We want a driverless pallet stacker for small warehouses and light factories, where people still walk pallets between the dock, the line and the storage bays. It lifts 1,400 kg, at the usual 600 mm load centre, from the floor to 1,600 mm, in 15 seconds or less. It handles Euro pallets (800 x 1,200, EN 13698-1), always taken from the short side, off the floor or off stands that are open underneath to 150 mm. Top speed is 1.5 m/s. It should work 6 hours between charges and charge itself at our existing dock. The dock needs two contact bars on the truck, each 165 x 22 mm, 56 mm apart, centred 250 mm above the floor. If the automation gives up, someone on foot must be able to drive it away.

The sites are tight. Keep it under 2.3 m long and 1.1 m wide, let it travel through 2.5 m doors, and have it turn within a 1.8 m radius. Some customers run on mezzanines, so the empty truck stays below 1,100 kg. It works indoors on concrete with joints and dips of up to 4 mm. People share the aisles, so it has to watch for them in both directions of travel, to ISO 3691-4.

We expect to sell 200 a year. Factory cost should land near 22,000 euros with all sensors, and I don't want more than 60,000 euros tied up in tooling. We have a general fabrication and machining shop with gear cutting, welding and paint. Outside firms supply castings, forgings, extrusions, rubber, sheet plastics, mouldings, hydraulics and electronics.

# The design

**What the load asks of the layout**

1,400 kg is 13.7 kN, 600 mm ahead of the fork face. A counterbalanced truck carries it some 750 mm ahead of its front wheels. With its own centre of mass 800 mm behind them, it needs 1,400 x 750 / 800 = 1,310 kg just to balance. That breaks the 1,100 kg limit, so two support legs run under the forks. The stands are open underneath, and the short side of a Euro pallet has no boards across the floor.

The load rollers' pivots lie 1,270 mm behind the steering axis and the load centre at 1,249, inside the wheelbase. The pallet puts 13.7 x 1,249 / 1,270 / 2 = 6.75 kN on each leg. With the truck's share I take 8.3 kN.

**Turning in 1.8 m**

One driven, steered wheel stands at the front. At 90° lock the truck turns about the rollers' pivots, and the bumper sweeps about 1.59 m. A 60° lock would sweep 1.94 m, and 70° would just do. I take the full ±90°, which gives the tightest turn.

The battery, 470 x 165 x 540, stands upright between drive and mast. Laid flat it would add at least 305 mm and make the truck 2.38 m long.

**A mast the navigation scanner can see over**

A single-stage mast needs rails up to about 2.26 m at all times, so a scanner that sees over them would top out at about 2.3 m. That still fits through the door, but on a taller, less steady tower. I use two stages. Lowered, the inner mast ends at 1,825 mm. The scanner tops out at 2,215 and sees over the mast until the forks pass about 780 mm.

Two cylinders push the inner mast 755 mm, and two leaf chains double that to 1,510. Pallet and carriage, about 1,515 kg, need 29.7 kN at the cylinders, and the inner mast about 1 kN more. Two 35 mm rods have 1,924 mm², so the pressure is 160 bar; the rated 34.6 kN comes at 180. A flow of 7.5 l/min gives 65 mm/s at the rods and 130 at the forks. Each cylinder stands between ball seats, so a welding error tilts it instead of loading its seal. Even as a 35 mm rod over its full 1,755 mm it buckles at 50 kN, against 17.3. Each chain carries 7.4 kN and breaks at 44.

The rails are S355 mast channel, 103 x 50, with 16 mm walls. The pallet hangs 753 mm behind the outer rails and the cylinders push 97 mm in front of them, so each rail is bent with 13.7 kN x (0.753 + 2 x 0.097) m / 2 = 6.5 kN·m, or 95 MPa. The rollers press on the track with up to 9.4 kN each, about 720 MPa of contact pressure. The inner mast is set back 25 mm, the finger gap of ISO 13854, where its lower tie passes the fixed beam.

**Forks over legs, inside a pallet**

The forks are 185 mm wide and 575 over both. They leave 30 and 12.5 mm beside the pallet's blocks, and at 90 mm high they clear its boards by 10. Forged forks would need dies, so each is folded from 8 mm plate and welded to two 25 mm heel bars. Above the heel radius the bars alone would carry 6.87 kN x 629 mm at 160 MPa, without the carriage plate behind them.

The legs are solid bar, 100 x 55. At the mast foot's edge, 715 mm from the pivots, 8.3 kN gives 118 MPa. Each leg has two 80 mm rollers in a rocker that swings ±5°. That lifts a roller 4.8 mm, with only 2 mm of air under the fork plate, so each fork has a window there.

**Driving and steering**

At 2,350 kg laden and 2% rolling resistance, travel takes 460 N. The 1.5 kW motor through 25:1 gives 110 N·m at the 230 mm wheel, or 957 N, and 2.2 kN at peak. The wheel turns at 747°/s for 1.5 m/s.

I estimate 5.3 kN on the drive wheel. Turning it at a standstill takes about 0.6 x 5,300 N x 25 mm = 80 N·m. A 400 W servo through 200:1 gives 180 rated, at 90°/s. The slewing ring's seat and the dowel holes are cut in one set-up, in a deck that is screwed in, so no chassis weld warps it. Sprung castors take 600 N each on a level floor and move 5 mm down and 8 up, so the drive wheel stays pressed down over dips.

A tiller linked to the wheel would sweep round while the truck drives itself. This one steers by wire and stands still until someone takes it.

**Seeing people in both directions**

Two safety scanners look out through the slot between skirt and apron, but the chassis hides the lane behind the forks from them. One scanner in the middle of the mast's foot won't do: the lowered carriage would blind it. So there are two more, one on each side of the mast. Standing on their brackets like the front pair, they would scan at about 180 mm, and a pallet on a 150 mm stand would block their view. They hang upside down instead and scan at 120, over the lowered forks at 90 and under that pallet. Their lowest point is 95 mm above the floor, and they pass the mast foot with 5 mm to spare.

Braking forks first unloads the drive wheel. A Euro pallet's centre lies 30 mm further out than 600, which leaves about 5.0 kN on that wheel. With friction of 0.6 and a centre of mass 0.85 m up, it holds 0.6 x 5.0 / (1 + 0.6 x 0.85 / 1.27) = 2.14 kN, or 0.91 m/s². From 1.5 m/s that takes 1.24 m, after 0.45 m in the 0.3 s that I allow for scanner, controller and brake. A carried pallet ends 1.31 m from the scanners, and I add 0.3 m for their error. The field then ends 3.30 m away. The front pair's type reaches 3 m, which would hold the truck to about 1.35 m/s forks first, so the rear two are a dearer type that reaches 5.

**Making 200 a year**

Chassis, carriage and control box are laser-cut, folded or sawn steel, welded and painted, with no patterns or dies. An injection mould for the hood, 780 mm wide, would take most of the tooling money. Hood and battery cover are vacuum-formed in ABS instead, with 2° of draft; the hood's grooves are soft waves that the hot sheet can follow. Only the small collar and the tiller head's shells are moulded, because they need bosses and closed grips. Shafts are turned and gears hobbed. Wheel gearbox, motors, slewing ring, pump, cylinders, battery and sensors are bought.

**Cables, assembly and service**

The cylinder barrels don't move, so their hoses stay still. The traction cables hang in a slack loop over the steering axis. The fork cable runs over its own pulley, with a spring tensioner that follows chain stretch. Two conduits lead up into the control box's posts.

The chassis is welded with the outer mast. Then come deck, rollers and castors; drive; cylinders, inner mast and carriage; pump and controllers; scanners, bumper and skirt; tiller; control box. Battery and covers go on last and come off first. The gantry stands over the battery, so it needs a workshop crane's jib: up 305 mm, then out to the left.

**Check against the brief**

- 1,400 kg to 1,600 mm: met by calculation, at 160 bar of the relief valve's 190. Sideways stability at full height and fatigue at the fork heels are to be worked out and tested.
- Lift in 15 s: met, 11.6 s.
- Speed 1.5 m/s: met in both directions. Forks first the protective field ends at 3.3 m, and the rear scanners reach 5.
- 6 hours: to be tested. 24 V x 210 Ah allows an average of 840 W.
- Length, width, travel height: met, at 2,075, 1,000 and 2,215 mm against 2,300, 1,100 and 2,500. With the tiller pulled down the length is about 2.25 m.
- Turning radius: met, 1.59 m.
- Mass: estimated at 950 kg, to be weighed.
- Floor steps of 4 mm: met; a step under one roller tilts its rocker about 2°.
- Euro pallet: it fits, if the truck steers in to within 12.5 mm a side, which is to be tested. The heel radius keeps it about 30 mm off the fork face, so its centre lies at 630 mm, 9 mm beyond the rollers' pivots. That raises the heel bars' 160 MPa to 167; the full 1,400 kg there is to be tested. Stands open to 150 mm: met. The pallet's underside lies 30 mm above the rear scan plane, and the forks go in at 240 mm, with their heels' undersides at 172.
- Charging dock: the bars' size, spacing and height are met. They lie 91 mm behind the bumper's front, so we need the dock's reach from you, and it is to be tested; if it falls short, the contact block must move forward.
- Driving by hand: met, with the tiller, as long as the drive has power.
- ISO 3691-4: to be tested. With the forks between about 120 and 190 mm, they cross the rear scan plane. A pallet on them reaches 100 mm below their tops and crosses it until they are at 220 mm. Empty or laden, they pass there only at a standstill. A pallet on the floor hides what is behind it, and a stand's feet cross the scan plane, so both are entered at 0.3 m/s.
- Cost and tooling: not costed. Formed covers, folded forks and bought drive units serve them, but parts and moulds must be priced against 22,000 and 60,000 euros before release.

design.py (build123d, millimetres) builds the pieces and their assembly, and ends with product, the parts list, where each made piece names the folder of its shop programs. Its other words: bodies: what moves as one, the first standing still; joins: how the copies of a body hold; joints: a tree, each at 0 in the pose drawn; stops: copies that meet at the end of a range; loops: pins that close a linkage; couples: gears, screws, belts and cables; rolls: how it runs on the floor; springs: their two ends; cables: drawn only; order: each copy with the way it comes from, and how far; show: about six seconds of the product at work; along: threaded on before the wire is fixed; carries: the load of its use; yearly: how many are made in a year; spec: the ratings, loads, sizes and flows of such a product; drives: what moves each axis; tools: tool points with their payload. Part 1 of 6:

FILE: design.py
"""Autonomous pallet stacker: 1,400 kg to 1,600 mm. The origin lies on the floor under the steering axis; the forks point to +y."""
import math
from functools import cache

from build123d import *


CLEAR = {3: 3.4, 4: 4.5, 5: 5.5, 6: 6.6, 8: 9, 10: 11, 12: 13.5, 14: 15.5}  # ISO 273 clearance holes
CIRCLIPS = {8: (7.6, 0.8, 3.2, 1.5, 1.4), 12: (11.5, 1, 3.3, 1.8, 2.2), 16: (15.2, 1, 3.7, 2.2, 2.8), 25: (23.9, 1.2, 4.4, 3, 4.2)}  # DIN 471: groove, thickness, lug, back, gap
CLINCH = {4: (5.4, 7.9), 5: (6.4, 8.7)}  # self-clinching nuts: hole and body
PITCH = {3: 0.5, 4: 0.7, 5: 0.8, 6: 1, 8: 1.25, 10: 1.5, 12: 1.75, 14: 2, 16: 2}


def sin(a): return math.sin(math.radians(a))
def cos(a): return math.cos(math.radians(a))
def tan(a): return math.tan(math.radians(a))
def polar(r, a): return r * cos(a), r * sin(a)
def ring(pcd, count, first=0): return [polar(pcd / 2, first + 360 * k / count) for k in range(count)]
def pair(x, *ys): return [(side * x, y) for y in ys for side in (-1, 1)]
def both(half): return [*half, *[(-x, y) for x, y in reversed(half)]]


# Chassis
PLATE, HEAVY = 15, 20
BODY_HALF, BELLY, DECK_TOP = 385, 40, 308
DECK_UNDER, BAY_HALF = DECK_TOP - HEAVY, BODY_HALF - HEAVY
DECK_FRONT, DECK_REAR, DECK_HALF, DECK_HOLE, WING_HALF = -150, 165, 316, 190, 410
WING_INNER = DECK_HALF + 12  # room for its weld on the stool
SIDE_FRONT, BULKHEAD_Y = -90, 430
MAST_Y = BULKHEAD_Y + PLATE
DECK_CABLE_HOLES, DECK_CABLE_D = pair(280, -88), 32
CARRIER_SCREWS_Y, SCANNER_SCREWS_Z = (-50, 170, 380), (56, 80)
CASTOR_X, CASTOR_Y, CASTOR_WHEEL, CASTOR_TRAIL = 265, 20, 100, 35
STOOL_W, STOOL_H, STOOL_WALL, STOOL_FRONT = 200, 100, 10, -65
STOOL_SCREWS_Y, WALL_SCREW_X = (-45, 45, 130), 90
DECK_SCREWS = pair(CASTOR_X, *STOOL_SCREWS_Y) + pair(WALL_SCREW_X, DECK_REAR - PLATE / 2)
CASTOR_HOLES, CASTOR_PLATE, SHIM = pair(44, -38, 38), (112, 100), 2  # the shim makes up for the weldment's height
CASTOR_H = DECK_UNDER - STOOL_H - SHIM
# Each castor's spring gives 600 N on a level floor, 350 to 980 N over its travel; the drive wheel keeps the rest of the front's weight
CASTOR_ARM, CASTOR_SWING, CASTOR_STOP_R, CASTOR_CROWN = 75, (-4, 6), 50, 26
SPRING_WIRE, SPRING_D, SPRING_FITTED = 5.5, 42, 51
CASTOR_AXLE = (CASTOR_TRAIL, CASTOR_WHEEL / 2 - CASTOR_H)  # as y and z from the top of the castor's plate
CASTOR_PIVOT = (CASTOR_TRAIL - CASTOR_ARM, CASTOR_AXLE[1])
# Beam across the back of the hood
BEAM_FRONT, BEAM_UNDER, BEAM_TOP = 375, 707, 757
CLAMP_SCREWS = pair(365, 732)
DUCT, DUCT_Y, DUCT_Z = (20, 40, 2), (235, 355), 220  # on the left side plate, it keeps the fixed cables out of the battery's way

# Legs and load rollers
LEG_X, LEG_W, LEG_H, LEG_UNDER, LEG_END = 195, 100, 55, 23, 1165
LEG_TOP, PIVOT_Z = LEG_UNDER + LEG_H, LEG_UNDER + LEG_H / 2
WHEELBASE, TANDEM, ROLLER_D, ROLLER_W = 1270, 55, 80, 70
CHEEK_START, CHEEK_END = 1060, 1360
ROCKER_T, ROCKER_GAP, ROCKER_R, ROCKER_SWING = 10, 72, 20, 5
ROCKER_HALF = ROCKER_GAP / 2 + ROCKER_T
ROCKER_STOP_L, STOP_NOTCH_W, STOP_NOTCH_DEPTH, TONGUE_GAP = 22, 26, 12, 3  # each rocker's tongue swings in a stop's notch
PIN_D, AXLE_END, PIVOT_BUSH_D, PIVOT_FLANGE, PIVOT_SHIM = 20, 15, 23, 1.5, 2
ROLLER_BEARING_W, ROLLER_SLEEVE = 14, (21, 26)
AXLE_KEEPER, PIVOT_KEEPER = (5, 30), (6, 40)  # spring pins across axles and pivot pins: they hold whatever the rolled and welded stock measures
AXLE_KEEPER_X = (ROCKER_GAP + ROCKER_T) / 2

# Drive and steering
WHEEL_D, WHEEL_W, WHEEL_PCD = 230, 75, 80
AXLE_Z, COUNTER_X = WHEEL_D / 2, 75
SLEW_BORE, SLEW_OD, SLEW_H, SLEW_INNER_PCD, SLEW_OUTER_PCD = 115, 240, 28, 139, 217
SEAT_D, SEAT_DEPTH = SLEW_OD + 0.2, 5  # milled in one set-up with the steering plate's dowel holes, it holds the gears' centres to 0.1
SEAT_Z = DECK_UNDER + SEAT_DEPTH
SLEW_Z = SEAT_Z - SLEW_H
SLEW_INNER, SLEW_OUTER = ring(SLEW_INNER_PCD, 12, 15), ring(SLEW_OUTER_PCD, 12, 15)
MODULE, RING_TEETH, PINION_TEETH, FACE, BACKLASH = 2.5, 100, 20, 20, 0.15
GEAR_Z, GEAR_WEB, MOTOR_SPIGOT = 311, 12, 156
MOTOR_Z, MOTOR_L = GEAR_Z + FACE, 170
MOTOR_HOLES, STEER_CAMS = ring(188, 4, 45), [polar(113, -10), polar(113, 190)]  # each cam reaches its own switch only, at full lock
STEER_SWITCHES, STEER_STOPS = [polar(114, 80), polar(114, 100)], [polar(140, side * 114.7) for side in (1, -1)]
STEER_STOP_D, STEER_STOP_L = 25, 50  # the gear case meets the stops 2 degrees past full lock
CENTRES = MODULE * (RING_TEETH + PINION_TEETH) / 2
STEER_AT, ENCODER_AT = polar(CENTRES, 45), polar(CENTRES, 135)
ENCODER_FACE, ENCODER_HUB, ENCODER_GRUB_Z = 12, 26, 17
STEER_PLATE_Z, STEER_PLATE_T = 336, 10
STEER_TOP = STEER_PLATE_Z + STEER_PLATE_T
LOCATOR_AT, LOCATOR_D, LOCATOR_PITCH, DOWEL_D, DOWEL_L = (156, 69), 34, 18, 8, 50
STEER_POSTS, STEER_DOWELS = [*pair(LOCATOR_AT[0], LOCATOR_AT[1] - LOCATOR_PITCH / 2), (0, 146)], pair(LOCATOR_AT[0], LOCATOR_AT[1] + LOCATOR_PITCH / 2)
GEARBOX_SPIGOT, ENCODER_SPIGOT = 50, 36
STEER_HOLES, GEARBOX_HOLES, SERVO_HOLES, ENCODER_HOLES = ring(70, 4), ring(70, 4, 45), pair(33, -33, 33), ring(48, 3)

# Mast; its inner stage and the carriage are given as lowered
RAIL_D, RAIL_W, RAIL_WALL = 103, 50, 16  # the track of the standard 103 mm mast profile; web as thick as the flanges
OUTER_X, INNER_X, INNER_SETBACK = 320, 266, 25  # the inner mast passes beam and bulkhead at the finger gap of ISO 13854
OUTER_Y = MAST_Y + RAIL_D / 2
INNER_Y = OUTER_Y + INNER_SETBACK
FOOT_TOP, OUTER_TOP, INNER_UNDER, INNER_TOP = LEG_TOP + PLATE, 1790, 105, 1780
FOOT_HALF, FOOT_DEPTH, SHOE_H = 330, 110, 45
TIE_HALF, TIE_UNDER, TIE_TOP = 335, 1470, 1690
FORK_LOW, FORK_HIGH, FORK_POSE = 90, 1600, 410
STROKE, RISE = (FORK_HIGH - FORK_LOW) / 2, (FORK_POSE - FORK_LOW) / 2
MAST_ROLLERS_Z, CARRIAGE_ROLLERS_Z = (160, 860), (160, 710)
STUB_SHOULDER, TRACK_ROLLER_D, TRACK_ROLLER_W, PAD_PLAY, CROSSHEAD_T = 8, 70.1, 23, 0.5, 25
STUB_L, STUB_TAIL = STUB_SHOULDER + TRACK_ROLLER_W, 20
PAD_D, PAD_SPIGOT, PAD_SHIM, PAD_SHIMS = 42, 12, 1, 3  # none to six shims behind each pad take up 3 mm a side of welding error either way, and wear
RAM_X, RAM_Y, BARREL_D, BARREL_BORE, ROD_D, BARREL_L, RAM_RING_Z = 215, 400, 50, 40, 35, 900, 1590
# Each cylinder is a strut between two ball seats, kept on them by soft washers; ring and outer tie stand clear of its barrel
FOOT_SEAT, ROD_SEAT = (25, 28, 44, 44, 32, 8.2, 13), (17, 19, 30, 40, 22, 5.3, 10)  # DIN 6319: the bores and outsides of washer and seat, ball radius, washer's height, height together
RAM_PLAY, RAM_STUD, RAM_HOLE, ROD_HOLE, BUFFER_T, ROD_WASHER_T = 5, 86, 26, 22, 5, 3
RAM_Z, ROD_TOP = BEAM_TOP + FOOT_SEAT[-1], INNER_TOP - ROD_SEAT[-1]
ROD_SLEEVE_L = ROD_SEAT[-1] + CROSSHEAD_T + BUFFER_T
CHAIN_X, CHAIN_D, SHEAVE_Y, SHEAVE_Z, SHEAVE_R, SHEAVE_W = 105, 13, 512, 1720, 50, 33
HANGER_T, HANGER_GAP, SHEAVE_AXLE, AXLE_ACCESS, PULLEY_W = 12, 35, 25, 32, 24
FORK_CABLE_D, KEEPER_GAP = 6, 3  # it bends to 7.8 diameters, and the crosshead keeps it in its pulley's groove
TENSIONER_D, TENSIONER_BORE, TENSIONER_HOLE = 16, 10.5, 16.5
TENSIONER_TRAVEL, TENSIONER_SPRING = (-5, 20), (19.2, 22, 50)  # the spring's bore, outside and fitted length: 13 to 25 N on the cable
SHEAVE_BEARING_D, SHEAVE_BEARING_W, SHEAVE_SHIM = 47, 30, 2  # NNF 5005, its outer ring 1 narrower
ANCHOR_BAR, ANCHOR_HALF, FIXED_ANCHOR_Z, MOVING_ANCHOR_Z = 40, 135, 1490, 330
ANCHOR_SCREWS_X = (-75, -40, 40, 75)
TENSIONER_CLIP_Z = ANCHOR_BAR - TENSIONER_TRAVEL[0]
TENSIONER_TOP = TENSIONER_CLIP_Z + 16
HEIGHT_ENCODER_AT, WIRE_OUTLET, WIRE_END_L = (-50, 525), 22, 18
WIRE_AT = (HEIGHT_ENCODER_AT[0], HEIGHT_ENCODER_AT[1] + WIRE_OUTLET)
LIMIT_SWITCHES_Z = (MAST_ROLLERS_Z[0], MAST_ROLLERS_Z[1] + STROKE)
SWITCH_L, SWITCH_GAP = 30, 1.2  # each is screwed in to its gap and locked
LIMIT_SWITCH_X = OUTER_X - RAIL_WALL + 0.5  # sunk in the web, out of the track; it senses the thrust pad
BULKHEAD_CABLE_HOLES = [(HEIGHT_ENCODER_AT[0], FOOT_TOP + 15), *pair(350, LIMIT_SWITCHES_Z[0])]
OVERRUN = 10  # the cylinders end their stroke before the carriage meets its stop
CARRIAGE_STOP_Z = CARRIAGE_ROLLERS_Z[1] + STROKE + OVERRUN + TRACK_ROLLER_D / 2 + 9  # the upper rollers meet a screw's head

# Carriage and forks, for the 800 x 1200 Euro pallet (EN 13698-1)
CARRIAGE_Y, CARRIAGE_HALF, CARRIAGE_TOP, CARRIAGE_CHEEK_X = INNER_Y + RAIL_D / 2 + 4, 288, 470, 212
FORK_FACE, FORK_L, FORK_W, FORK_H, FORK_T, FORK_R = CARRIAGE_Y + 72, 1150, 185, 60, 8, 15
FORK_NOSE, FORK_TIP_W, CHANNEL_START, SNIPE = 140, 110, 40, 30
HEEL_T, HEEL_R, HEEL_UNDER, HEEL_END = 25, CHANNEL_START, 22, 1045  # the heel's radius runs out where the fork's channel starts
HEEL_X = FORK_W / 2 - FORK_T - HEEL_T
ROLLER_WINDOW = (84, 200)  # the load rollers rise into it as their rocker swings
TIP_SENSOR_Z, TIP_HOLE, TIP_RECESS, TIP_MOUNT, TIP_MOUNT_T = 48, 24, 29, 50, 6
PALLET_SENSOR_AT = (60, 114)  # it sees the pallet's middle stringer, on the floor and on the forks
JUNCTION_Z, TIP_CABLE_AT = 250, (150, 120)
LEAD_TUBE_D, LEAD_TUBE_WALL, LEAD_TUBE_Y = 12, 1.5, (FORK_FACE + 110, FORK_FACE + 990)  # in the fork's inner bend, above heel bar and beside leg; the lead's plug is fitted after it is drawn in
LEAD_TUBE_X = LEG_X - FORK_W / 2 + FORK_T + FORK_R - (FORK_R - LEAD_TUBE_D / 2) * cos(55)
LEAD_TUBE_Z = FORK_LOW - FORK_T - FORK_R + (FORK_R - LEAD_TUBE_D / 2) * sin(55)
BACKREST_SLOTS, BACKREST_SLOT = pair(150, CARRIAGE_TOP - 24), (46, 16)

# Skirt, apron and bumper
SKIRT_T, SKIRT_TOP, SKIRT_EDGE, SKIRT_LIP, FACET = 2, 310, 208, 14, 20
SKIRT_FRONT, SKIRT_HALF, SKIRT_CREASE, SKIRT_REAR = -244, 468, 345, 420
RIM_FRONT, RIM_HALF, RIM_CREASE, RIM_IN_HALF, RIM_IN_FRONT = -160, 420, 338, 340, -110
SKIRT_SCREWS = [*pair(220, -120), *pair(BODY_HALF - HEAVY / 2, 330)]
RIM_GEAR_GAP = 4  # under the hood, the rim is cut back round the ring gear's teeth
APRON_T, APRON_TOP, CARRIER_T, APRON_SCREWS_Z, APRON_SCREW_X = 3, 165, 5, (80, 140), 400
BUMPER_OUT, BUMPER_H, BUMPER_END, BUMPER_CHAMBER = 32, 30, SKIRT_REAR - 10, 20
EDGE_RAIL_H, EDGE_RAIL_D, EDGE_RAIL_T, EDGE_RAIL_MOUTH, EDGE_FOOT = 25, 10, 2, 12, 5  # the safety edge's C-rail
EDGE_RAILS = {"Front": (610, (-280, -140, 0, 140, 280)), "Corner": (80, (6, 32)), "Side": (590, (-270, -90, 90, 220))}  # length and screws, which miss the apron's tabs
BUMPER_TUBE, FRONT_BEAM_HALF, SIDE_BEAM_Y = (50, BUMPER_H, 3), 340, (-145, 325)  # they back the apron at the bumper's height
CORNER_RAIL_AT = 77  # its middle, from the apron's crease
CONTACT_Z, CONTACT_HOLES, RECESS_HALF, RECESS_ANGLE = 250, pair(88, -12, 12), 97, 60
CONTACT_LEADS_Z = 222  # under the steering stop
DOCK_SENSOR_Z, RESET_AT = 111, (150, 90)
SCANNER_Y, SCANNER_Z = -150, 115
SCANNER_LUG_END = MAST_Y + 60  # a scanner on each side of the mast looks past the carriage toward the forks, and stands short of the pallet
REAR_SCANNER_Y = SCANNER_LUG_END + SIDE_FRONT - SCANNER_Y
REAR_SCANNER_Z = 190  # hung upside down, it scans at 120: over the lowered forks, and under a pallet on a 150 mm stand
REAR_SCREWS_Z = [REAR_SCANNER_Z + SCANNER_Z - z for z in SCANNER_SCREWS_Z]
SCANNER_STUDS, SCANNER_LIFT, SCANNER_BRACKET_T = [*pair(28, -25), (0, 20)], 14, 4  # a nut above and below the shelf on each stud sets roll, pitch and height

# Hood
HOOD_HALF, HOOD_FRONT, HOOD_SEAM, HOOD_WALL, HOOD_DRAFT = 390, -138, 200, 3.5, 2
HOOD_CORNER, HOOD_EDGE = 70, 26
GROOVES, GROOVE_DEPTH = ((331, 367), (497, 533)), 6  # soft waves that the hot sheet can follow
CROWN_X = (0, 140, 280, 420)
CROWN = {-150: (665, 661, 646, 608), -60: (704, 700, 685, 658), 30: (725, 722, 706, 696), 120: (733, 730, 713, 709), 210: (733, 730, 713, 709)}
DISHES, DISH_R, DISH_Z, DISH_EDGE = pair(266, -5), 90, 685, 14
DISH_SLOTS, DISH_SLOT = pair(DISHES[1][0], 28), (50, 10)
COVER_SHOULDER, PLATEAU_TOP, PLATEAU_HALF, PLATEAU_SLOPE, PLATEAU_EDGE = 711, 723, 192, 30, 16  # the battery cover at its rear edge
HOOD_BOLT_Y, HOOD_BOLT_Z, STAY_T = 85, 572, 6
COVER_BOLT, LIMITER_D, LIMITER_FLANGE = (350, 335), 9, 1  # y and z; low, so that the battery passes over its lug
STAY_SCREWS = pair(355, HOOD_BOLT_Y - 18, HOOD_BOLT_Y + 18)
NECK_D, NECK_TOP, NECK_HOLE = 126, 760, 94
COLLAR_Y, COLLAR_R, COLLAR_FLARE, COLLAR_WALL, NOTCH_R = 13, 119, 7, 2.5, 120.5  # the hood's notch widens to its rear edge, so that the hood draws off forward
COLLAR_EDGE = [(0, -112, 683), (57, -98, 688), (103, -58, 703), (126, 0, 719), (137, 60, 729), (149, 128, 734), (152, 208, 735), (80, 226, 735), (0, 226, 735)]  # where its cone would run out
COLLAR_UNDER, COLLAR_SLOPE, COLLAR_FLOOR = 692, 6.5, 3
COLLAR_POSTS = {40: pair(34, -80), 80: pair(34, 95)}  # by their length
ISOLATOR_AT, ISOLATOR_HOLE, KEY_AT, KEY_Z = (-222, 85), 18, (-78, 105), 756

# Tiller
BRIDGE_T, BRIDGE_HALF, BRIDGE_TOP, BRIDGE_Y = 8, 188, 664, (-55, 110)
BRIDGE_SCREWS, HOUSING_HOLES = pair(222, -30, 85), ring(88, 4, 45)
STEM_D, STEM_BEARING_W, STEM_SLEEVE = 24.98, 15, (26, 32)  # g6: it slides through both 6205 and their sleeve, between its shoulder and its circlip
HOUSING_TOP, HUB_D, HUB_UNDER, HUB_TOP, HUB_ROOF = 815, 112, 763, 845, 15
HUB_HOLES, HUB_BORE, LUG, LUG_L, SWIVEL_STOP_Z = ring(44, 4, 45), 100, 12, 55, 785
LUG_R = math.sqrt(HUB_BORE ** 2 - LUG ** 2) / 2 - LUG
SWIVEL_STOP = 90 + math.degrees(math.atan2(LUG / 2, LUG_R) + math.asin(6.5 / math.hypot(LUG / 2, LUG_R)))  # the lug meets a screw's head
TILLER_Z, TILLER_LEAN, TILLER_SWING = 890, 7, 85
ARM_HALF, ARM_T, ARM_R, ARM_L, YOKE_T, YOKE_GAP = 40, 10, 25, 255, 12, 81
YOKE_HALF, WASHER_T = YOKE_GAP / 2 + YOKE_T, 1.6
STOP_ALONG, STOP_D, STRUT_UP = 35, 12, 160
COVER_SCREWS_UP, HEAD_SCREW_UP = (120, 166), 240
HEAD_ROWS = [(0, 203, 310, 42), (58, 208, 310, 41), (116, 230, 310, 35), (170, 290, 314, 12)]  # x, bottom, top, half depth
GRIP_D, GRIP_UP, GRIP_X, GRIP_END, HEAD_WALL, HEAD_SINK = 30, 375, 169, 66, 3, 1.8
GRIP_BEND, GRIP_CORNERS = 30, [(GRIP_X + 6, GRIP_UP), (GRIP_X, 299), (128, 268)]
CORE_D, CORE_WALL, CORE_UP, CORE_END = 20, 2.5, 235, 88  # a steel tube from the arm through each grip carries the hand's load
HEAD_BOSSES, HEAD_SCREWS = [*pair(100, 288), *pair(78, GRIP_UP)], pair(ARM_HALF - ARM_T / 2, HEAD_SCREW_UP)
SHELL_SEAT = 2.4
MODULE_HALF, MODULE_UNDER, MODULE_EAR, MODULE_BOSSES = 26, 270, 4, pair(37, 286)

# Electrics under the hood
MOUNT_T = 8
MOUNT_SCREWS = [(y, z) for y in (-40, 95) for z in (350, 578)]
DEVICES = {  # side, y, z, width, height, depth
    "Traction controller": (1, -36, 464, 120, 190, 55), "Steering controller": (1, 88, 514, 100, 96, 45), "Chassis IO module": (1, 86, 410, 114, 102, 35),
    "Fuse holder": (-1, 118, 510, 44, 104, 35), "Main contactor": (-1, 40, 510, 64, 104, 55), "Charge contactor": (-1, -50, 510, 64, 104, 55), "Converter": (-1, -12, 404, 170, 88, 45),
    "Fuse block": (-1, 112, 404, 64, 88, 35)}
ISOLATOR_Z, ISOLATOR_ROD, ISOLATOR_PUSH = 618, 80, 8  # its rod ends under the hood
BATTERY_AT, BATTERY = (-80, 287), (470, 165, 540)
BATTERY_PINS, BATTERY_PIN_D, BATTERY_PIN_L = pair(BATTERY[0] / 2 + 12, 0), 12, 32
BATTERY_LEFT, BATTERY_STAY_T, BATTERY_STAY_Z = BATTERY_AT[0] - BATTERY[0] / 2, 4, 340
BATTERY_SCREWS_Y = (BATTERY_AT[1] - 20, BATTERY_AT[1] + 20)
BATTERY_LIFT = 305  # by its middle eye, on a workshop crane's jib that reaches in under the gantry; then it leaves sideways, over the left side plate
PLUG_X, CHARGE_SOCKET_X, SOCKET_H, PLUG_NOSE, PLUG_BODY = -90, 110, 10, (60, 30, 25), (84, 56, 40)
DRIP_T, DRIP_Z, DRIP_L, DRIP_SLOPE, DRIP_TAB, DRIP_SCREWS = 2, 658, 164, 8, (-4, 36), [(6, 620), (26, 620)]
PUMP_AT, PUMP_Z, PUMP_MOTOR_HOLES = (272, 275), 275, [(-52, 52), (52, -52)]

# Gantry and control box
POST_X, POST_W, POST_D, POST_WALL = 295, 50, 150, 6
POST_SCREWS_Z, BOX_SCREWS_Z, CONDUIT_AT = (1500, 1580, 1660), (1540, 1860), (290, 402)
BOX_T, FRAME_T, BOX_HALF, BOX_FRONT, BOX_UNDER, BOX_TOP = 2, 3, 328, -32, 1465, 1925
BOX_BACK, CREASE_Z, PANEL_LEAN, SLOPE_L = BULKHEAD_Y - POST_D, 1730, 22, 284
PANEL_HALF, PANEL_HOLE = 322, 22.3  # IEC 60947-5-1 cut-out
UPPER_SCREWS = [(x, y) for x in (-314, 0, 314) for y in (12, 183)]
LOWER_SCREWS = pair(314, -12, -273)
SOUNDER_AT, UPPER_LAMPS = (-207, 93), [(40, 94), (151, 94), (262, 94)]
SCREEN_W, SCREEN_H, SCREEN_DOWN = 275, 150, -148
SCREEN_HOLES = pair(105, -100, 100)
SOCKETS, YELLOW_BUTTONS = [(-252, -70), (-206, -70)], [(-252, -122), (-206, -122)]
LOWER_LAMP, GREEN_BUTTON, PANEL_KEY, PANEL_STOPS = (208, -70), (208, -122), (-206, -180), [(-252, -180), (208, -180)]
SIDE_STOP_AT, FAN_AT, ZONE_LAMPS = (100, 1600), (170, 1840), pair(282, 197)
ZONE_TILT = 15  # the lamps' marks lie 165 outside the bumper
FAN_HOLES = pair(48, -48, 48)
VENTS, VENT_PITCH, VENT_SLOT = 8, 16, (6, 100)  # in the left side, facing the fan
SIDE_LAMP_AT, SIDE_LAMP = (190, 1596), (70, 112, 20)
SILL, SILL_WALL, SILL_HALF, SILL_FRONT = 20, 2, 334, 78
TRAY_Y, TRAY_T, TRAY_HALF, TRAY_Z = 250, 3, 255, (1490, 1902)
CABLE_HOLE, FORK_CABLE_Z = 22, 1690
COMPUTER_AT, COMPUTER_HOLES = (-115, 1828), pair(112, -45, 45)
BOARD_AT, BOARD, BOARD_HOLES = (130, 1828), (160, 100, 1.6), pair(75, -45, 45)
BOARD_PLUGS = [(-58, -40), *[(x, 40) for x in (-55, -33, -11, 11, 33, 55)], (55, -40), (-20, -40), (18, -40), (0, 6)]  # supply, four lamps, sounder, beacon, fan, computer, terminal row, control
DIN_Z, DIN_HOLES = 1610, pair(215, 0)
DIN_MODULES = {  # x, width, height, depth, slices; the sockets in its face: width, height, depth, places
    "Safety controller": (-115, 180, 100, 95, 8, (16, 12, 10, [(22.5 * (k - 3.5), z) for slices in (range(6), (6, 7)) for z in (-16, 16) for k in slices])),  # the last two slices are its I/O expansion
    "Ethernet switch": (15, 64, 126, 85, 1, (12, 9, 14, [(x, 15 * (k - 2.5)) for k in range(6) for x in (-14, 14)])),  # ten RJ45, then antenna and supply
    "Terminal row": (120, 120, 64, 45, 15, (5, 8, 10, [(8 * (k - 7), 0) for k in range(15)]))}
TRAY_HOLES = [(COMPUTER_AT[0] + x, COMPUTER_AT[1] + z) for x, z in COMPUTER_HOLES] + [(x, DIN_Z) for x, _ in DIN_HOLES]
LIDAR_Y, LIDAR_D, LIDAR_FOOT_Z, LIDAR_T, PEDESTAL_H, LIDAR_H, SCANNER_SHELF = 268, 104, 1958, 4, 78, 82, 2129
LIDAR_POSTS, PEDESTAL_HOLES = pair(72, 205, 258), ring(88, 3, 30)
SPINE_HALF, SPINE_WINDOW = 30, (40, 56)  # the lidar looks through it toward the forks
BEACON_AT, ANTENNA_AT, ROOF_GROMMETS = (278, 15), (-300, 215), [(-125, 120), (75, 150)]
CAMERA_TILT, CAMERA_HOLES, CAMERA_FOOT = 55, pair(40, 27), pair(28, 25)  # each camera looks outward, CAMERA_TILT below level
CAMERA_W, CAMERA_H, CAMERA_D = 132, 30, 26
ROOF_LUG, ROOF_LUG_WINDOW = (90, 52), (36, 20)  # upright on each post, behind its camera

X, Y, Z = Vector(1, 0, 0), Vector(0, 1, 0), Vector(0, 0, 1)
CUT = Mode.SUBTRACT


# ---------------------------------------------------------------- features, added to the part being built

def block(x0, x1, y0, y1, z0, z1, mode=Mode.ADD):
    with Locations(((x0 + x1) / 2, (y0 + y1) / 2, (z0 + z1) / 2)):
        Box(abs(x1 - x0), abs(y1 - y0), abs(z1 - z0), mode=mode)


def boss(d, z0, z1, points=((0, 0),), plane=Plane.XY, mode=Mode.ADD):
    with Locations(*[plane.location * Pos(x, y, (z0 + z1) / 2) for x, y in points]):
        Cylinder(d / 2, abs(z1 - z0), mode=mode)


def holes(d, z0, z1, points=((0, 0),), plane=Plane.XY):
    boss(d, z0, z1, points, plane, CUT)


def cone(d0, d1, z0, z1, points=((0, 0),), mode=Mode.ADD):
    with Locations(*[(x, y, (z0 + z1) / 2) for x, y in points]):
        Cone(d0 / 2, d1 / 2, z1 - z0, mode=mode)


def drafted(w, h, centre, z0, z1, draft, mode=Mode.ADD):
    with BuildSketch(Plane.XY.offset(z0)) as base, Locations(centre):
        Rectangle(w, h)
    extrude(base.sketch, amount=z1 - z0, taper=draft, mode=mode)


def blind(d, depth, points, plane):
    """Holes down from the plane's face, drilled 3 pitches deeper than their thread."""
    core = d - PITCH[d]
    holes(d, -depth, 0, points, plane)
    holes(core, -depth - 3 * PITCH[d], -depth, points, plane)


def slab(outline, t, plane=Plane.XY, r=0, mode=Mode.ADD):
    """A polygon, its corners rounded, from the plane up by t."""
    with BuildSketch(plane) as sketch:
        Polygon(*outline, align=None)
        if r:
            fillet(sketch.vertices(), r)
    extrude(sketch.sketch, amount=t, dir=plane.z_dir, mode=mode)


def rect(x0, x1, y0, y1):
    return [(x0, y0), (x1, y0), (x1, y1), (x0, y1)]


def pad(w, h, z0, z1, r=0, centre=(0, 0), plane=Plane.XY, mode=Mode.ADD):
    slab(rect(centre[0] - w / 2, centre[0] + w / 2, centre[1] - h / 2, centre[1] + h / 2), z1 - z0, plane.offset(z0), r, mode)


def slots(length, width, z0, z1, points, turn=0, plane=Plane.XY):
    with BuildSketch(plane.offset(z0)) as sketch, Locations(*points):
        SlotOverall(length, width, rotation=turn)
    extrude(sketch.sketch, amount=z1 - z0, mode=CUT)


def turned(profile, mode=Mode.ADD):
    """A section of (diameter, z) corners, revolved about z."""
    with BuildSketch(Plane.XZ) as sketch:
        Polygon(*[(d / 2, z) for d, z in profile], align=None)
    revolve(sketch.sketch, Axis.Z, mode=mode)


def hexagon(flats, z0, z1):
    slab(ring(flats / cos(30), 6), z1 - z0, Plane.XY.offset(z0))


def box_tube(w, h, wall, z0, z1):
    pad(w, h, z0, z1, wall + 2)
    pad(w - 2 * wall, h - 2 * wall, z0, z1, 2, mode=CUT)


def fold(plane, a, b, angle, t, r):
    """A bend on the edge a-b of a sheet that lies on the plane, left of that edge. Gives the flange's plane: x along the bend, y outward."""
    start, end = plane.from_local_coords(a), plane.from_local_coords(b)
    along = (end - start).normalized()
    hinge = Axis(start + plane.z_dir * (t + r if angle > 0 else -r), -along if angle > 0 else along)
    with BuildSketch(Plane(start, along, along.cross(plane.z_dir))) as edge:
        Rectangle((end - start).length, t, align=(Align.MIN, Align.MIN))
    revolve(edge.sketch, hinge, abs(angle))
    turn = lambda v: v.rotate(Axis((0, 0, 0), hinge.direction), abs(angle))
    return Plane(hinge.position + turn((start + end) / 2 - hinge.position), -along, turn(plane.z_dir))


def setback(angle, t, r):
    """From a bend's start to the sharp corner of its outer faces."""
    return (r + t) * tan(angle / 2)


def gear_sketch(teeth):
    """Involute teeth of 20 degrees, one centred on +x."""
    pitch, step = MODULE * teeth / 2, 360 / teeth
    base, root, tip = pitch * cos(20), pitch - 1.25 * MODULE, pitch + MODULE
    involute = lambda r: math.degrees(math.sqrt(max(r / base, 1) ** 2 - 1) - math.acos(min(base / r, 1)))
    half = lambda r: step / 4 - math.degrees(BACKLASH / 2 / pitch) + involute(pitch) - involute(r)
    radii = [max(base, root) + (tip - max(base, root)) * k / 4 for k in range(5)]
    with BuildSketch() as sketch:
        with BuildLine():
            for a in (step * k for k in range(teeth)):
                for side in (-1, 1):
                    Spline(*[polar(r, a + side * half(r)) for r in radii])
                    if base > root:
                        Line(polar(root, a + side * half(root)), polar(base, a + side * half(base)))
                ThreePointArc(polar(tip, a - half(tip)), polar(tip, a), polar(tip, a + half(tip)))
                ThreePointArc(polar(root, a + half(root)), polar(root, a + step / 2), polar(root, a + step - half(root)))
        make_face()
    return sketch.sketch


def at(x, y, z, up=Z, along=None):
    """The place whose z axis points along up."""
    return Plane((x, y, z), along or (Y if abs(Vector(up).X) > 0.99 else X), up).location


def upright(y):
    """For a plate drawn in x and z whose back face lies at y."""
    return Plane.XZ.offset(-y).location


def lengthwise(x):
    """For a plate drawn in y and z whose left face lies at x."""
    return Plane.YZ.offset(x).location


# ---------------------------------------------------------------- chassis

def make_deck():
    """Carries drive and steering. It is screwed into the chassis, whose welds would warp its seat."""
    with BuildPart() as deck:
        slab(rect(-DECK_HALF, DECK_HALF, DECK_FRONT, DECK_REAR + 8), HEAVY)
        holes(DECK_HOLE, 0, HEAVY)
        holes(DECK_CABLE_D, 0, HEAVY, [*DECK_CABLE_HOLES, STEER_AT])
        turned([(0, 0), (SEAT_D + 1, 0), (SEAT_D, 0.5), (SEAT_D, SEAT_DEPTH), (0, SEAT_DEPTH)], CUT)
        holes(DOWEL_D, 0, HEAVY, STEER_DOWELS)
        holes(CLEAR[8], 0, HEAVY, DECK_SCREWS)
        holes(8, 0, HEAVY, SLEW_OUTER + STEER_POSTS)
        holes(10, 0, HEAVY, BRIDGE_SCREWS)
        holes(6, 0, HEAVY, SKIRT_SCREWS[:2])
    return deck.part


def make_deck_wing():
    """The right-hand one, which carries skirt and hood stay; the left is the same, turned over."""
    with BuildPart() as wing:
        slab([(WING_INNER, DECK_FRONT), (WING_HALF - 75, DECK_FRONT), (WING_HALF, DECK_FRONT + 75 * tan(FACET)), (WING_HALF, DECK_REAR), (WING_INNER, DECK_REAR)], HEAVY)
        holes(8, 0, HEAVY, [(x, y) for x, y in STAY_SCREWS if x > 0])
    return wing.part


def make_side_plate():
    middle = HEAVY / 2
    with BuildPart() as side:
        slab([(SIDE_FRONT, BELLY), (BULKHEAD_Y, BELLY), (BULKHEAD_Y, BEAM_UNDER), (BEAM_FRONT, BEAM_UNDER), (BEAM_FRONT, DECK_TOP),
              (DECK_REAR, DECK_TOP), (DECK_REAR, DECK_UNDER), (SIDE_FRONT, DECK_UNDER)], HEAVY)
        holes(CLEAR[10], 0, HEAVY, [(PUMP_AT[1] + dy, PUMP_Z) for dy in (-35, 35)])
        blind(8, 18, [(y, 0) for y in CARRIER_SCREWS_Y], Plane((0, BELLY, middle), X, -Y))
        blind(8, 18, [(z, 0) for z in SCANNER_SCREWS_Z], Plane((SIDE_FRONT, 0, middle), Y, -X))
        blind(6, 14, [(SKIRT_SCREWS[2][1], 0)], Plane((0, DECK_TOP, middle), X, Y))
        blind(8, 16, [(y, 0) for y in BATTERY_SCREWS_Y], Plane((0, DECK_TOP, middle), X, Y))
    return side.part


def make_bay_wall():
    with BuildPart() as wall:
        slab(rect(-BAY_HALF, BAY_HALF, BELLY, DECK_UNDER), PLATE)
        blind(8, 14, pair(WALL_SCREW_X, 0), Plane((0, DECK_UNDER, PLATE / 2), X, Y))
    return wall.part


def make_bay_floor():
    x, y = BATTERY_AT
    with BuildPart() as floor:
        slab(rect(-BAY_HALF, BAY_HALF, DECK_REAR, BULKHEAD_Y), HEAVY)
        holes(BATTERY_PIN_D, 0, HEAVY, [(x + dx, y + dy) for dx, dy in BATTERY_PINS])
        holes(24, 0, HEAVY, [PUMP_AT])  # drain under the oil tank
    return floor.part


def make_bay_duct():
    with BuildPart() as duct:
        box_tube(*DUCT, 0, DUCT_Y[1] - DUCT_Y[0])
    return duct.part


def make_bulkhead():
    with BuildPart() as bulkhead:
        slab(rect(-BODY_HALF, BODY_HALF, LEG_UNDER, BEAM_UNDER), PLATE)
        holes(CABLE_HOLE, 0, PLATE, BULKHEAD_CABLE_HOLES)
    return bulkhead.part


def make_scanner_lug():
    """Welded behind the bulkhead, in line with a side plate; its end carries a rear scanner's bracket."""
    with BuildPart() as lug:
        slab(rect(MAST_Y, SCANNER_LUG_END, min(REAR_SCREWS_Z) - 16, max(REAR_SCREWS_Z) + 16), HEAVY)
        blind(8, 18, [(z, 0) for z in REAR_SCREWS_Z], Plane((SCANNER_LUG_END, 0, HEAVY / 2), Y, X))
    return lug.part


def make_beam():
    with BuildPart() as beam:
        block(-BODY_HALF, BODY_HALF, BEAM_FRONT, MAST_Y, BEAM_UNDER, BEAM_TOP)
        holes(RAM_HOLE, BEAM_UNDER, BEAM_TOP, pair(RAM_X, RAM_Y))
        holes(25, BEAM_UNDER, BEAM_TOP, pair(*CONDUIT_AT))
        blind(8, 16, CLAMP_SCREWS, Plane.XZ.offset(-BEAM_FRONT))
    return beam.part


def make_castor_stool():
    """About the castor's axis: the castor hangs under it, and the deck lies on it."""
    front, rear, wall = CASTOR_Y - STOOL_FRONT, CASTOR_Y + PLATE - DECK_REAR, STOOL_WALL
    with BuildPart() as stool:
        pad(STOOL_W, STOOL_H, rear, front, wall + 2, (0, STOOL_H / 2), Plane.XZ)
        pad(STOOL_W - 2 * wall, STOOL_H - 2 * wall, rear, front, 2, (0, STOOL_H / 2), Plane.XZ, CUT)
        holes(10, 0, wall, CASTOR_HOLES)
        holes(8, STOOL_H - wall, STOOL_H, [(0, y - CASTOR_Y) for y in STOOL_SCREWS_Y])
    return stool.part


def make_steering_stop():
    with BuildPart() as stop:
        boss(STEER_STOP_D, 0, STEER_STOP_L)
    return stop.part


def make_leg():
    with BuildPart() as leg:
        pad(LEG_W, LEG_H, 0, LEG_END - MAST_Y, 3)
    return leg.part


def make_leg_cheek():
    with BuildPart() as cheek:
        slab([(CHEEK_START, LEG_UNDER + 4), (CHEEK_END - 60, LEG_UNDER + 4), (CHEEK_END, PIVOT_Z - 8), (CHEEK_END, PIVOT_Z + 8),
              (CHEEK_END - 60, LEG_TOP - 4), (CHEEK_START, LEG_TOP - 4)], PLATE, r=4)
        holes(PIN_D, 0, PLATE, [(WHEELBASE, PIVOT_Z)])
        holes(PIVOT_KEEPER[0], -LEG_TOP, -LEG_UNDER, [(WHEELBASE, PLATE / 2)], Plane.XZ)
    return cheek.part


def make_rocker_stop():
    """Welded into the corner between the leg's end and a cheek, flush with the cheek's edges."""
    with BuildPart() as stop:
        with BuildSketch() as outline:
            Rectangle(ROCKER_STOP_L, LEG_H - 8, align=(Align.MIN, Align.CENTER))
            with Locations((ROCKER_STOP_L, 0)):
                Rectangle(STOP_NOTCH_DEPTH, STOP_NOTCH_W, align=(Align.MAX, Align.CENTER), mode=CUT)
            fillet(outline.vertices(), 2)
        extrude(amount=ROCKER_T)
    return stop.part


def make_rocker():
    """Its tapered tongue lies flat on a wall of the stop's notch after ROCKER_SWING each way."""
    drop, root = ROLLER_D / 2 - PIVOT_Z, WHEELBASE - LEG_END - ROCKER_STOP_L - TONGUE_GAP
    flank = [(-reach, (STOP_NOTCH_W / 2 - reach * sin(ROCKER_SWING)) / cos(ROCKER_SWING)) for reach in (root, root + STOP_NOTCH_DEPTH)]
    tongue = flank + [(x, -y) for x, y in reversed(flank)]
    with BuildPart() as rocker:
        slab([(-TANDEM - 12, ROCKER_R), *tongue, (-TANDEM - 12, drop - ROCKER_R), (TANDEM + 12, drop - ROCKER_R), (TANDEM + ROCKER_R, drop - 10),
              (TANDEM + ROCKER_R, drop + 14), (25, ROCKER_R)], ROCKER_T)
        holes(PIVOT_BUSH_D, 0, ROCKER_T)
        holes(AXLE_END, 0, ROCKER_T, pair(TANDEM, drop))
        holes(AXLE_KEEPER[0], -ROCKER_R, ROCKER_R - drop, pair(TANDEM, ROCKER_T / 2), Plane.XZ)
    return rocker.part


def make_roller_axle():
    """A slip fit in both rockers and both bearings, so that a roller is changed with a pin punch."""
    seat, end, d = ROCKER_GAP / 2, ROCKER_HALF + 1.5, AXLE_END - 0.04
    with BuildPart() as axle:
        half = [(0, end), (d - 1, end), (d, end - 0.5), (d, seat), (19, seat), (19.98, seat - 0.5)]  # g6 seat for 6204, whose inner ring stands still
        turned(half + [(dia, -z) for dia, z in reversed(half)])
        holes(AXLE_KEEPER[0], -d, d, [(0, -AXLE_KEEPER_X), (0, AXLE_KEEPER_X)], Plane.XZ)
    return axle.part


def make_roller_sleeve():
    """Between the inner rings of a load roller's bearings."""
    return make_sleeve(*ROLLER_SLEEVE, ROLLER_W - 2 * ROLLER_BEARING_W)


def make_rocker_bush():
    with BuildPart() as bush:
        turned([(PIN_D + 0.03, -ROCKER_T), (PIVOT_BUSH_D - 0.4, -ROCKER_T), (PIVOT_BUSH_D, 0.6 - ROCKER_T), (PIVOT_BUSH_D, 0), (30, 0), (30, PIVOT_FLANGE), (PIN_D + 1.5, PIVOT_FLANGE), (PIN_D + 0.03, 0.7)])
    return bush.part


def make_rocker_pin():
    """Pinned in the cheek under its head; its other end lies free in the second cheek."""
    end, d = LEG_W + 2 * PLATE + 4, PIN_D - 0.03
    with BuildPart() as pin:
        turned([(0, -4), (24, -4), (25, -3.5), (25, 0), (d, 0), (d, end - 1), (d - 2, end), (0, end)])
        holes(PIVOT_KEEPER[0], -d, d, [(0, PLATE / 2)], Plane.XZ)
    return pin.part


def make_load_roller_hub():
    with BuildPart() as hub:
        boss(60, -ROLLER_W / 2, ROLLER_W / 2)
        holes(41, -ROLLER_W / 2, ROLLER_W / 2)
        for side in (-1, 1):
            holes(46.985, side * (ROLLER_W / 2 - ROLLER_BEARING_W), side * ROLLER_W / 2)  # N7 seat for 6204
    return hub.part


def make_tread(d, bore, width, edge):
    with BuildPart() as tread:
        boss(d, -width / 2, width / 2)
        fillet(tread.edges().filter_by(GeomType.CIRCLE), edge)
        holes(bore, -width / 2, width / 2)
    return tread.part


def make_castor_shim():
    with BuildPart() as shim:
        pad(*CASTOR_PLATE, 0, SHIM, 10)
        holes(CLEAR[10], 0, SHIM, CASTOR_HOLES)
    return shim.part


def make_castor_plate():
    with BuildPart() as plate:
        pad(*CASTOR_PLATE, -8, 0, 10)
        boss(74, -18, -8)
        holes(40.1, -18, -6)
        holes(CLEAR[10], -8, 0, CASTOR_HOLES)
    return plate.part


def make_castor_fork():
    """The swivel's crown, and two legs that carry the arm's pivot and stop pin."""
    y, z = CASTOR_PIVOT
    with BuildPart() as fork:
        boss(40, -18.1, -6.1)
        boss(72, -CASTOR_CROWN, -18.1)
        slab(rect(-34.5, 34.5, -34, CASTOR_TRAIL + SPRING_D / 2 + 3), 7, Plane.XY.offset(-CASTOR_CROWN), 4)
        for x in (-34.5, 29.5):
            slab([(-28, 2 - CASTOR_CROWN), (y - 16, z + CASTOR_STOP_R + 10), (y - 16, z - 16), (y + 16, z - 16), (40, 2 - CASTOR_CROWN)], 5, Plane.YZ.offset(x), 4)
        boss(15, -37, 37, [CASTOR_PIVOT], Plane.YZ)
        boss(10, -36, 36, [(y, z + CASTOR_STOP_R)], Plane.YZ)
        boss(SPRING_D - 2 * SPRING_WIRE - 1, -CASTOR_CROWN - 10, -CASTOR_CROWN, [(0, CASTOR_TRAIL)])  # the spring's guide
    return fork.part

def make_castor_arm():
    """Carries the wheel; the spring stands on its bridge, and its slots end the travel."""
    y, z = CASTOR_PIVOT
    seat, rear = -CASTOR_CROWN - SPRING_FITTED, CASTOR_TRAIL + SPRING_D / 2 + 3
    with BuildPart() as arm:
        for x in (-29, 24):
            slab([(y - 18, z - 16), (CASTOR_TRAIL + 14, z - 16), (rear, z + 10), (rear, seat), (0, seat), (y + 10, z + CASTOR_STOP_R + 14), (y - 18, z + CASTOR_STOP_R + 14)], 5, Plane.YZ.offset(x), 4)
        block(-24, 24, 2 * CASTOR_TRAIL - rear, rear - 4, seat - 6, seat)
        boss(SPRING_D - 2 * SPRING_WIRE - 1, seat, seat + 10, [(0, CASTOR_TRAIL)])
        boss(15, -29, 29, [CASTOR_AXLE], Plane.YZ)
        holes(15.06, -29, 29, [CASTOR_PIVOT], Plane.YZ)
        with BuildSketch(Plane.YZ) as slot:
            SlotArc(Edge.make_three_point_arc(*[Vector(y, z) + Vector(polar(CASTOR_STOP_R, 90 - a)) for a in (CASTOR_SWING[0], 0, CASTOR_SWING[1])]), 10.06)
        extrude(slot.sketch, amount=29, both=True, mode=CUT)
    return arm.part


def make_castor_wheel():
    with BuildPart() as wheel:
        add(make_tread(CASTOR_WHEEL, 15.06, 42, 4))
        boss(32, -23.9, 23.9)
        holes(15.06, -24, 24)
    return wheel.part


# ---------------------------------------------------------------- drive unit, about the steering axis at floor level

def make_slewing_outer_ring():
    with BuildPart() as outer:
        turned([(180, 0), (SLEW_OD, 0), (SLEW_OD, SLEW_H - 0.6), (SLEW_OD - 1.2, SLEW_H), (180, SLEW_H), (178.1, 22), (194.1, 14), (178.1, 6)])
        holes(CLEAR[8], 0, SLEW_H, SLEW_OUTER)
        holes(14, 0, 8.6, SLEW_OUTER)
    return outer.part


def make_slewing_inner_ring():
    with BuildPart() as inner:
        turned([(SLEW_BORE, 0), (176, 0), (178, 6), (194, 14), (178, 22), (176, SLEW_H), (SLEW_BORE, SLEW_H)])
        holes(CLEAR[8], 0, SLEW_H, SLEW_INNER)
        holes(14, 0, 8.6, SLEW_INNER)
    return inner.part


@cache
def make_ring_gear():
    under, top = GEAR_Z - SEAT_Z, MOTOR_Z - SEAT_Z
    with BuildPart() as gear:
        extrude(Plane.XY.offset(under) * gear_sketch(RING_TEETH), amount=FACE, dir=Z)
        turned([(0, -5), (SLEW_BORE - 1.05, -5), (SLEW_BORE - 0.05, -4.5), (SLEW_BORE - 0.05, 0), (174, 0), (174, under), (0, under)])
        turned([(0, -5), (60, -5), (60, GEAR_WEB), (MOTOR_SPIGOT, GEAR_WEB), (MOTOR_SPIGOT, top - 0.5), (MOTOR_SPIGOT + 1, top), (0, top)], CUT)
        holes(CLEAR[8], 0, GEAR_WEB, SLEW_INNER)
        holes(8, under, top, MOTOR_HOLES)
        holes(6, under, top, STEER_CAMS)
    return gear.part


def make_gear_case():
    axle, counter = Plane.YZ.shift_origin((0, 0, AXLE_Z)), [(COUNTER_X, 0)]
    with BuildPart() as case:
        boss(144, 42, 126, plane=axle)
        chamfer(case.edges().filter_by(GeomType.CIRCLE).sort_by(Axis.X)[-1], 12)
        boss(84, 26, 42, plane=axle)
        boss(62, 170, 232, counter)
        slab(rect(46, 104, -48, 48), 70, Plane.XY.offset(162), 12)
        boss(128, 232, SLEW_Z - 3, counter)
        boss(168, 232, SLEW_Z)
        boss(SLEW_BORE - 0.05, SLEW_Z, SLEW_Z + 6)
        boss(54, SLEW_Z, SLEW_Z + 20)
        boss(14, 126, 130, [(0, -35)], axle)  # oil plug
        holes(130, 52, 100, plane=axle)  # oil rooms and bearing seats
        holes(62, 26, 52, plane=axle)
        holes(52, 100, 118, plane=axle)
        holes(42, 170, 235, counter)
        holes(120, 235, 252, counter)
        holes(38, 235, 252)
        holes(30.06, 252, SLEW_Z + 20)
        holes(8, SLEW_Z - 12, SLEW_Z, SLEW_INNER)
    return case.part


def make_input_pinion():
    with BuildPart() as pinion:
        boss(33, 236, 251.9)
        boss(30, 251.9, SLEW_Z + 20.1)
        boss(36, SLEW_Z + 20.1, SLEW_Z + 24)
        holes(19, 258, SLEW_Z + 24)
        block(7.5, 10, -7, 7, 258, SLEW_Z + 24)  # drives on the motor shaft's flat
    return pinion.part


def make_countershaft():
    with BuildPart() as shaft:
        turned([(0, 158), (12, 158), (17, 178), (17, 181), (26, 181), (26, 184), (20, 184), (20, 232), (26, 232), (26, 236), (116, 236), (116, 251), (0, 251)])
    return shaft.part


def make_countershaft_bearings():
    with BuildPart() as bearings:
        turned([(20.06, 184.1), (42, 184.1), (42, 231.9), (20.06, 231.9), (20.06, 218), (36, 218), (36, 198), (20.06, 198)])
    return bearings.part


def make_wheel_shaft():
    with BuildPart() as shaft:
        turned([(0, -6), (49.95, -6), (49.95, 6), (104, 6), (104, 22), (35, 22), (35, 52.1), (48, 52.1), (48, 54), (126, 54), (126, 65.8), (86, 68), (84, 62),
                (40, 62), (36, 99.9), (25, 99.9), (25, 116), (0, 116)])
        holes(12, 6, 22, ring(WHEEL_PCD, 5))
    return shaft.part


def make_taper_bearing(bore, outside, width):
    with BuildPart() as bearing:
        turned([(bore + 0.06, 0), (bore + 10, 0), (bore + 12, 2), (outside - 8, 2), (outside - 6, 0), (outside, 0), (outside, width), (bore + 0.06, width)])
    return bearing.part


def make_wheel_centre():
    with BuildPart() as centre:
        half = WHEEL_W / 2
        turned([(50, -8), (150, -8), (166, -half), (184, -half), (184, half), (166, half), (150, 6), (50, 6)])
        holes(CLEAR[12], -8, 6, ring(WHEEL_PCD, 5))
    return centre.part


def make_motor_housing():
    with BuildPart() as housing:
        turned([(0, -4), (MOTOR_SPIGOT - 0.05, -4), (MOTOR_SPIGOT - 0.05, 0), (206, 0), (206, 12), (154, 12), (154, MOTOR_L - 14), (166, MOTOR_L - 14), (166, MOTOR_L), (0, MOTOR_L)])
        with Locations((0, 0, MOTOR_L / 2)), PolarLocations(79, 24, 7.5):
            Box(8, 4, MOTOR_L - 40)
        block(76, 104, -36, 36, 108, 160)  # terminal box
        holes(142, 16, MOTOR_L - 18)
        holes(52, -4, MOTOR_L)
        holes(CLEAR[8], 0, 12, MOTOR_HOLES)
    return housing.part


def make_motor_winding():
    with BuildPart() as winding:
        turned([(90, 42), (96, 22), (132, 22), (136, 42), (142, 42), (142, 126), (136, 126), (132, 146), (96, 146), (90, 126)])
    return winding.part


def make_motor_rotor():
    with BuildPart() as rotor:
        turned([(0, -70), (17, -70), (19, -69), (19, -20), (25, -20), (25, 15.1), (32, 15.1), (32, 40), (89, 40), (89, 128), (32, 128), (32, MOTOR_L - 17.1), (25, MOTOR_L - 17.1),
                (25, MOTOR_L), (20, MOTOR_L), (20, MOTOR_L + 46), (10, MOTOR_L + 46), (10, MOTOR_L + 68), (0, MOTOR_L + 68)])
        block(7.5, 10, -10, 10, -70, -36, CUT)
    return rotor.part


def make_brake_body():
    with BuildPart() as brake:
        turned([(36, 16), (36, 9.2), (128, 9.2), (128, 15.8), (124, 16), (128, 16.4), (128, 46), (124, 48), (36, 48)])
        boss(10, 0, 52, ring(112, 3, 90))
    return brake.part


def make_sleeve(bore, outside, length):
    with BuildPart() as sleeve:
        boss(outside, 0, length)
        holes(bore, 0, length)
    return sleeve.part


def make_motor_encoder():
    with BuildPart() as encoder:
        boss(58, 0, 26)
        block(20, 40, -8, 8, 6, 22)
        holes(10.06, 0, 21)
    return encoder.part


def make_steering_plate():
    with BuildPart() as plate:
        with BuildSketch() as sketch:
            Polygon(*both([(172, 42), (172, 128), (138, 160)]), align=None)
            Circle(105, mode=CUT)
            fillet(sketch.vertices(), 5)
        extrude(amount=STEER_PLATE_T)
        for centre, spigot, screws, d in ((STEER_AT, GEARBOX_SPIGOT, STEER_HOLES, 6), (ENCODER_AT, ENCODER_SPIGOT, ring(48, 3, 135), 4)):  # H7
            holes(spigot, 0, STEER_PLATE_T, [centre])
            holes(CLEAR[d], 0, STEER_PLATE_T, [(centre[0] + x, centre[1] + y) for x, y in screws])
        holes(CLEAR[8], 0, STEER_PLATE_T, STEER_POSTS)
        holes(DOWEL_D + 0.03, 0, STEER_PLATE_T, STEER_DOWELS)
        holes(8, 0, STEER_PLATE_T, STEER_SWITCHES)
    return plate.part


def make_locating_post():
    """Stands between deck and steering plate, round a screw and a dowel."""
    height = STEER_PLATE_Z - DECK_TOP
    with BuildPart() as post:
        turned([(0, 0), (LOCATOR_D, 0), (LOCATOR_D, height - 0.5), (LOCATOR_D - 1, height), (0, height)])
        holes(CLEAR[8], 0, height, [(0, -LOCATOR_PITCH / 2)])
        holes(DOWEL_D + 0.03, 0, height, [(0, LOCATOR_PITCH / 2)])
    return post.part


def make_steering_gearbox():
    with BuildPart() as case:
        boss(GEARBOX_SPIGOT - 0.03, -4, 0)
        boss(82, 0, 84)
        pad(80, 80, 84, 104, 8)
        holes(20.06, -4, 20)
        holes(62, 20, 104)
        holes(5, 90, 104, SERVO_HOLES)
        holes(6, 0, 12, GEARBOX_HOLES)
    return case.part


def make_steering_output():
    with BuildPart() as output:
        turned([(0, -18), (6, -18), (6, -34.5), (19, -34.5), (20, -34), (20, -13), (25, -13), (25, -4.1), (20, -4.1), (20, 20.1), (60, 20.1), (60, 58), (0, 58)])
        slab(rect(-2.985, 2.985, -33, -15), 4, Plane.YZ.offset(6.5), mode=CUT)  # DIN 6885 keyway, P9
    return output.part


def make_steering_motor():
    with BuildPart() as motor:
        pad(80, 80, 104, 112, 8)
        holes(CLEAR[5], 104, 112, SERVO_HOLES)
        pad(60, 60, 112, 200, 10)
        boss(56, 200, 224)
        block(-14, 14, 28, 44, 172, 198)
        holes(14.06, 104, 198)
        holes(38, 118, 186)
    return motor.part


def make_steering_rotor():
    with BuildPart() as rotor:
        turned([(0, 76), (14, 76), (14, 118.1), (37, 118.1), (37, 185.9), (14, 185.9), (14, 196), (0, 196)])
    return rotor.part


def make_sun_pinion():
    with BuildPart() as sun:
        turned([(0, 58.2), (12, 58.2), (12, 72), (28, 72), (28, 98), (14, 98), (14, 75), (0, 75)])
    return sun.part


def make_key():
    with BuildPart() as key:
        block(6.5, 12.5, -3, 3, -33, -15)
    return key.part


def make_pinion(bore, face):
    with BuildPart() as pinion:
        extrude(gear_sketch(PINION_TEETH), amount=face, dir=Z)
        boss(ENCODER_HUB, 0, FACE + 2)
        turned([(0, 0), (bore, 0), (bore, FACE + 1.5), (bore + 1, FACE + 2), (0, FACE + 2)], CUT)
    return pinion.part


def make_steering_pinion(bore=20.03):
    with BuildPart() as pinion:
        add(make_pinion(bore, FACE + 2))
        block(0, 12.8, -3, 3, 0, FACE + 2, CUT)  # DIN 6885 keyway
    return pinion.part


def make_encoder_pinion():
    with BuildPart() as pinion:
        add(make_pinion(10.03, ENCODER_FACE))
        holes(4, 0, ENCODER_HUB / 2, [(0, ENCODER_GRUB_Z)], Plane.YZ)
    return pinion.part


def make_steering_encoder():
    with BuildPart() as encoder:
        boss(ENCODER_SPIGOT - 0.03, -8, 0)
        boss(58, 0, 48)
        boss(15, 48, 60)
        holes(10.06, -8, 20)
        holes(4, 0, 8, ENCODER_HOLES)
    return encoder.part


def make_encoder_shaft():
    with BuildPart() as shaft:
        turned([(0, -35), (9, -35), (10, -34.5), (10, -13), (14, -13), (14, -8.1), (10, -8.1), (10, 19.9), (0, 19.9)])
        block(4.5, 5, -5, 5, -35, -14, CUT)  # flat for the set screw
    return shaft.part


# ---------------------------------------------------------------- mast

def rail(length):
    """A channel along z: the back of its web at x = 0, its flanges toward -x."""
    block(-RAIL_W, 0, -RAIL_D / 2, RAIL_D / 2, 0, length)
    block(-RAIL_W, -RAIL_WALL, RAIL_WALL - RAIL_D / 2, RAIL_D / 2 - RAIL_WALL, 0, length, CUT)


def make_outer_rail_right():
    with BuildPart() as outer:
        rail(OUTER_TOP - FOOT_TOP)
    return outer.part


def make_outer_rail_left():
    with BuildPart() as outer:
        rail(OUTER_TOP - FOOT_TOP)
        holes(8, -RAIL_WALL, 0, [(0, z - FOOT_TOP) for z in LIMIT_SWITCHES_Z], Plane.YZ)
    return outer.part


def make_inner_rail(side):
    with BuildPart() as inner:
        rail(INNER_TOP - INNER_UNDER)
        holes(STUB_TAIL, -RAIL_WALL, 0, [(-side * INNER_SETBACK, z - INNER_UNDER) for z in MAST_ROLLERS_Z], Plane.YZ)
        holes(12, -RAIL_WALL, 0, [(0, CARRIAGE_STOP_Z - INNER_UNDER)], Plane.YZ)
        holes(AXLE_ACCESS, -RAIL_WALL, 0, [(side * (SHEAVE_Y - INNER_Y), SHEAVE_Z - INNER_UNDER)], Plane.YZ)  # the sheaves' axle goes in here
    return inner.part


def make_inner_rail_right(): return make_inner_rail(1)
def make_inner_rail_left(): return make_inner_rail(-1)


def make_mast_foot():
    x, y = HEIGHT_ENCODER_AT
    with BuildPart() as foot:
        slab(rect(-FOOT_HALF, FOOT_HALF, MAST_Y, MAST_Y + FOOT_DEPTH), PLATE)
        holes(6, 0, PLATE, [(x - 40, y), (x + 40, y)])
    return foot.part


def make_mast_shoe():
    """Under the foot, it leads the rail's moment into the leg; its weld ends above the leg's lower edge, which is in tension."""
    with BuildPart() as shoe:
        block(0, FOOT_HALF - LEG_X - LEG_W / 2, -FOOT_DEPTH / 2, FOOT_DEPTH / 2, -SHOE_H / 2, SHOE_H / 2)
    return shoe.part


def make_outer_tie():
    with BuildPart() as tie:
        slab(rect(-TIE_HALF, TIE_HALF, TIE_UNDER, TIE_TOP), PLATE, r=8)
        holes(10, 0, PLATE, pair(POST_X, *POST_SCREWS_Z))
        holes(CLEAR[12], 0, PLATE, [(x, FIXED_ANCHOR_Z + ANCHOR_BAR / 2) for x in ANCHOR_SCREWS_X])
    return tie.part


def make_ram_ring():
    """Catches the barrel while the inner mast is off; at work it stands clear."""
    reach = BULKHEAD_Y - RAM_Y
    with BuildPart() as guide:
        with BuildSketch():
            Circle(42)
            Polygon(*rect(-42, 42, 0, reach), align=None)
            Polygon(*rect(-50, 50, reach, 50), align=None, mode=CUT)
            Circle(BARREL_D / 2 + RAM_PLAY, mode=CUT)
            Polygon(*rect(-16, 16, 0, reach), align=None, mode=CUT)
        extrude(amount=12)
    return guide.part


def make_inner_tie():
    with BuildPart() as tie:
        slab(rect(RAIL_W - INNER_X, INNER_X - RAIL_W, INNER_UNDER + 10, INNER_UNDER + 130), 12)
    return tie.part
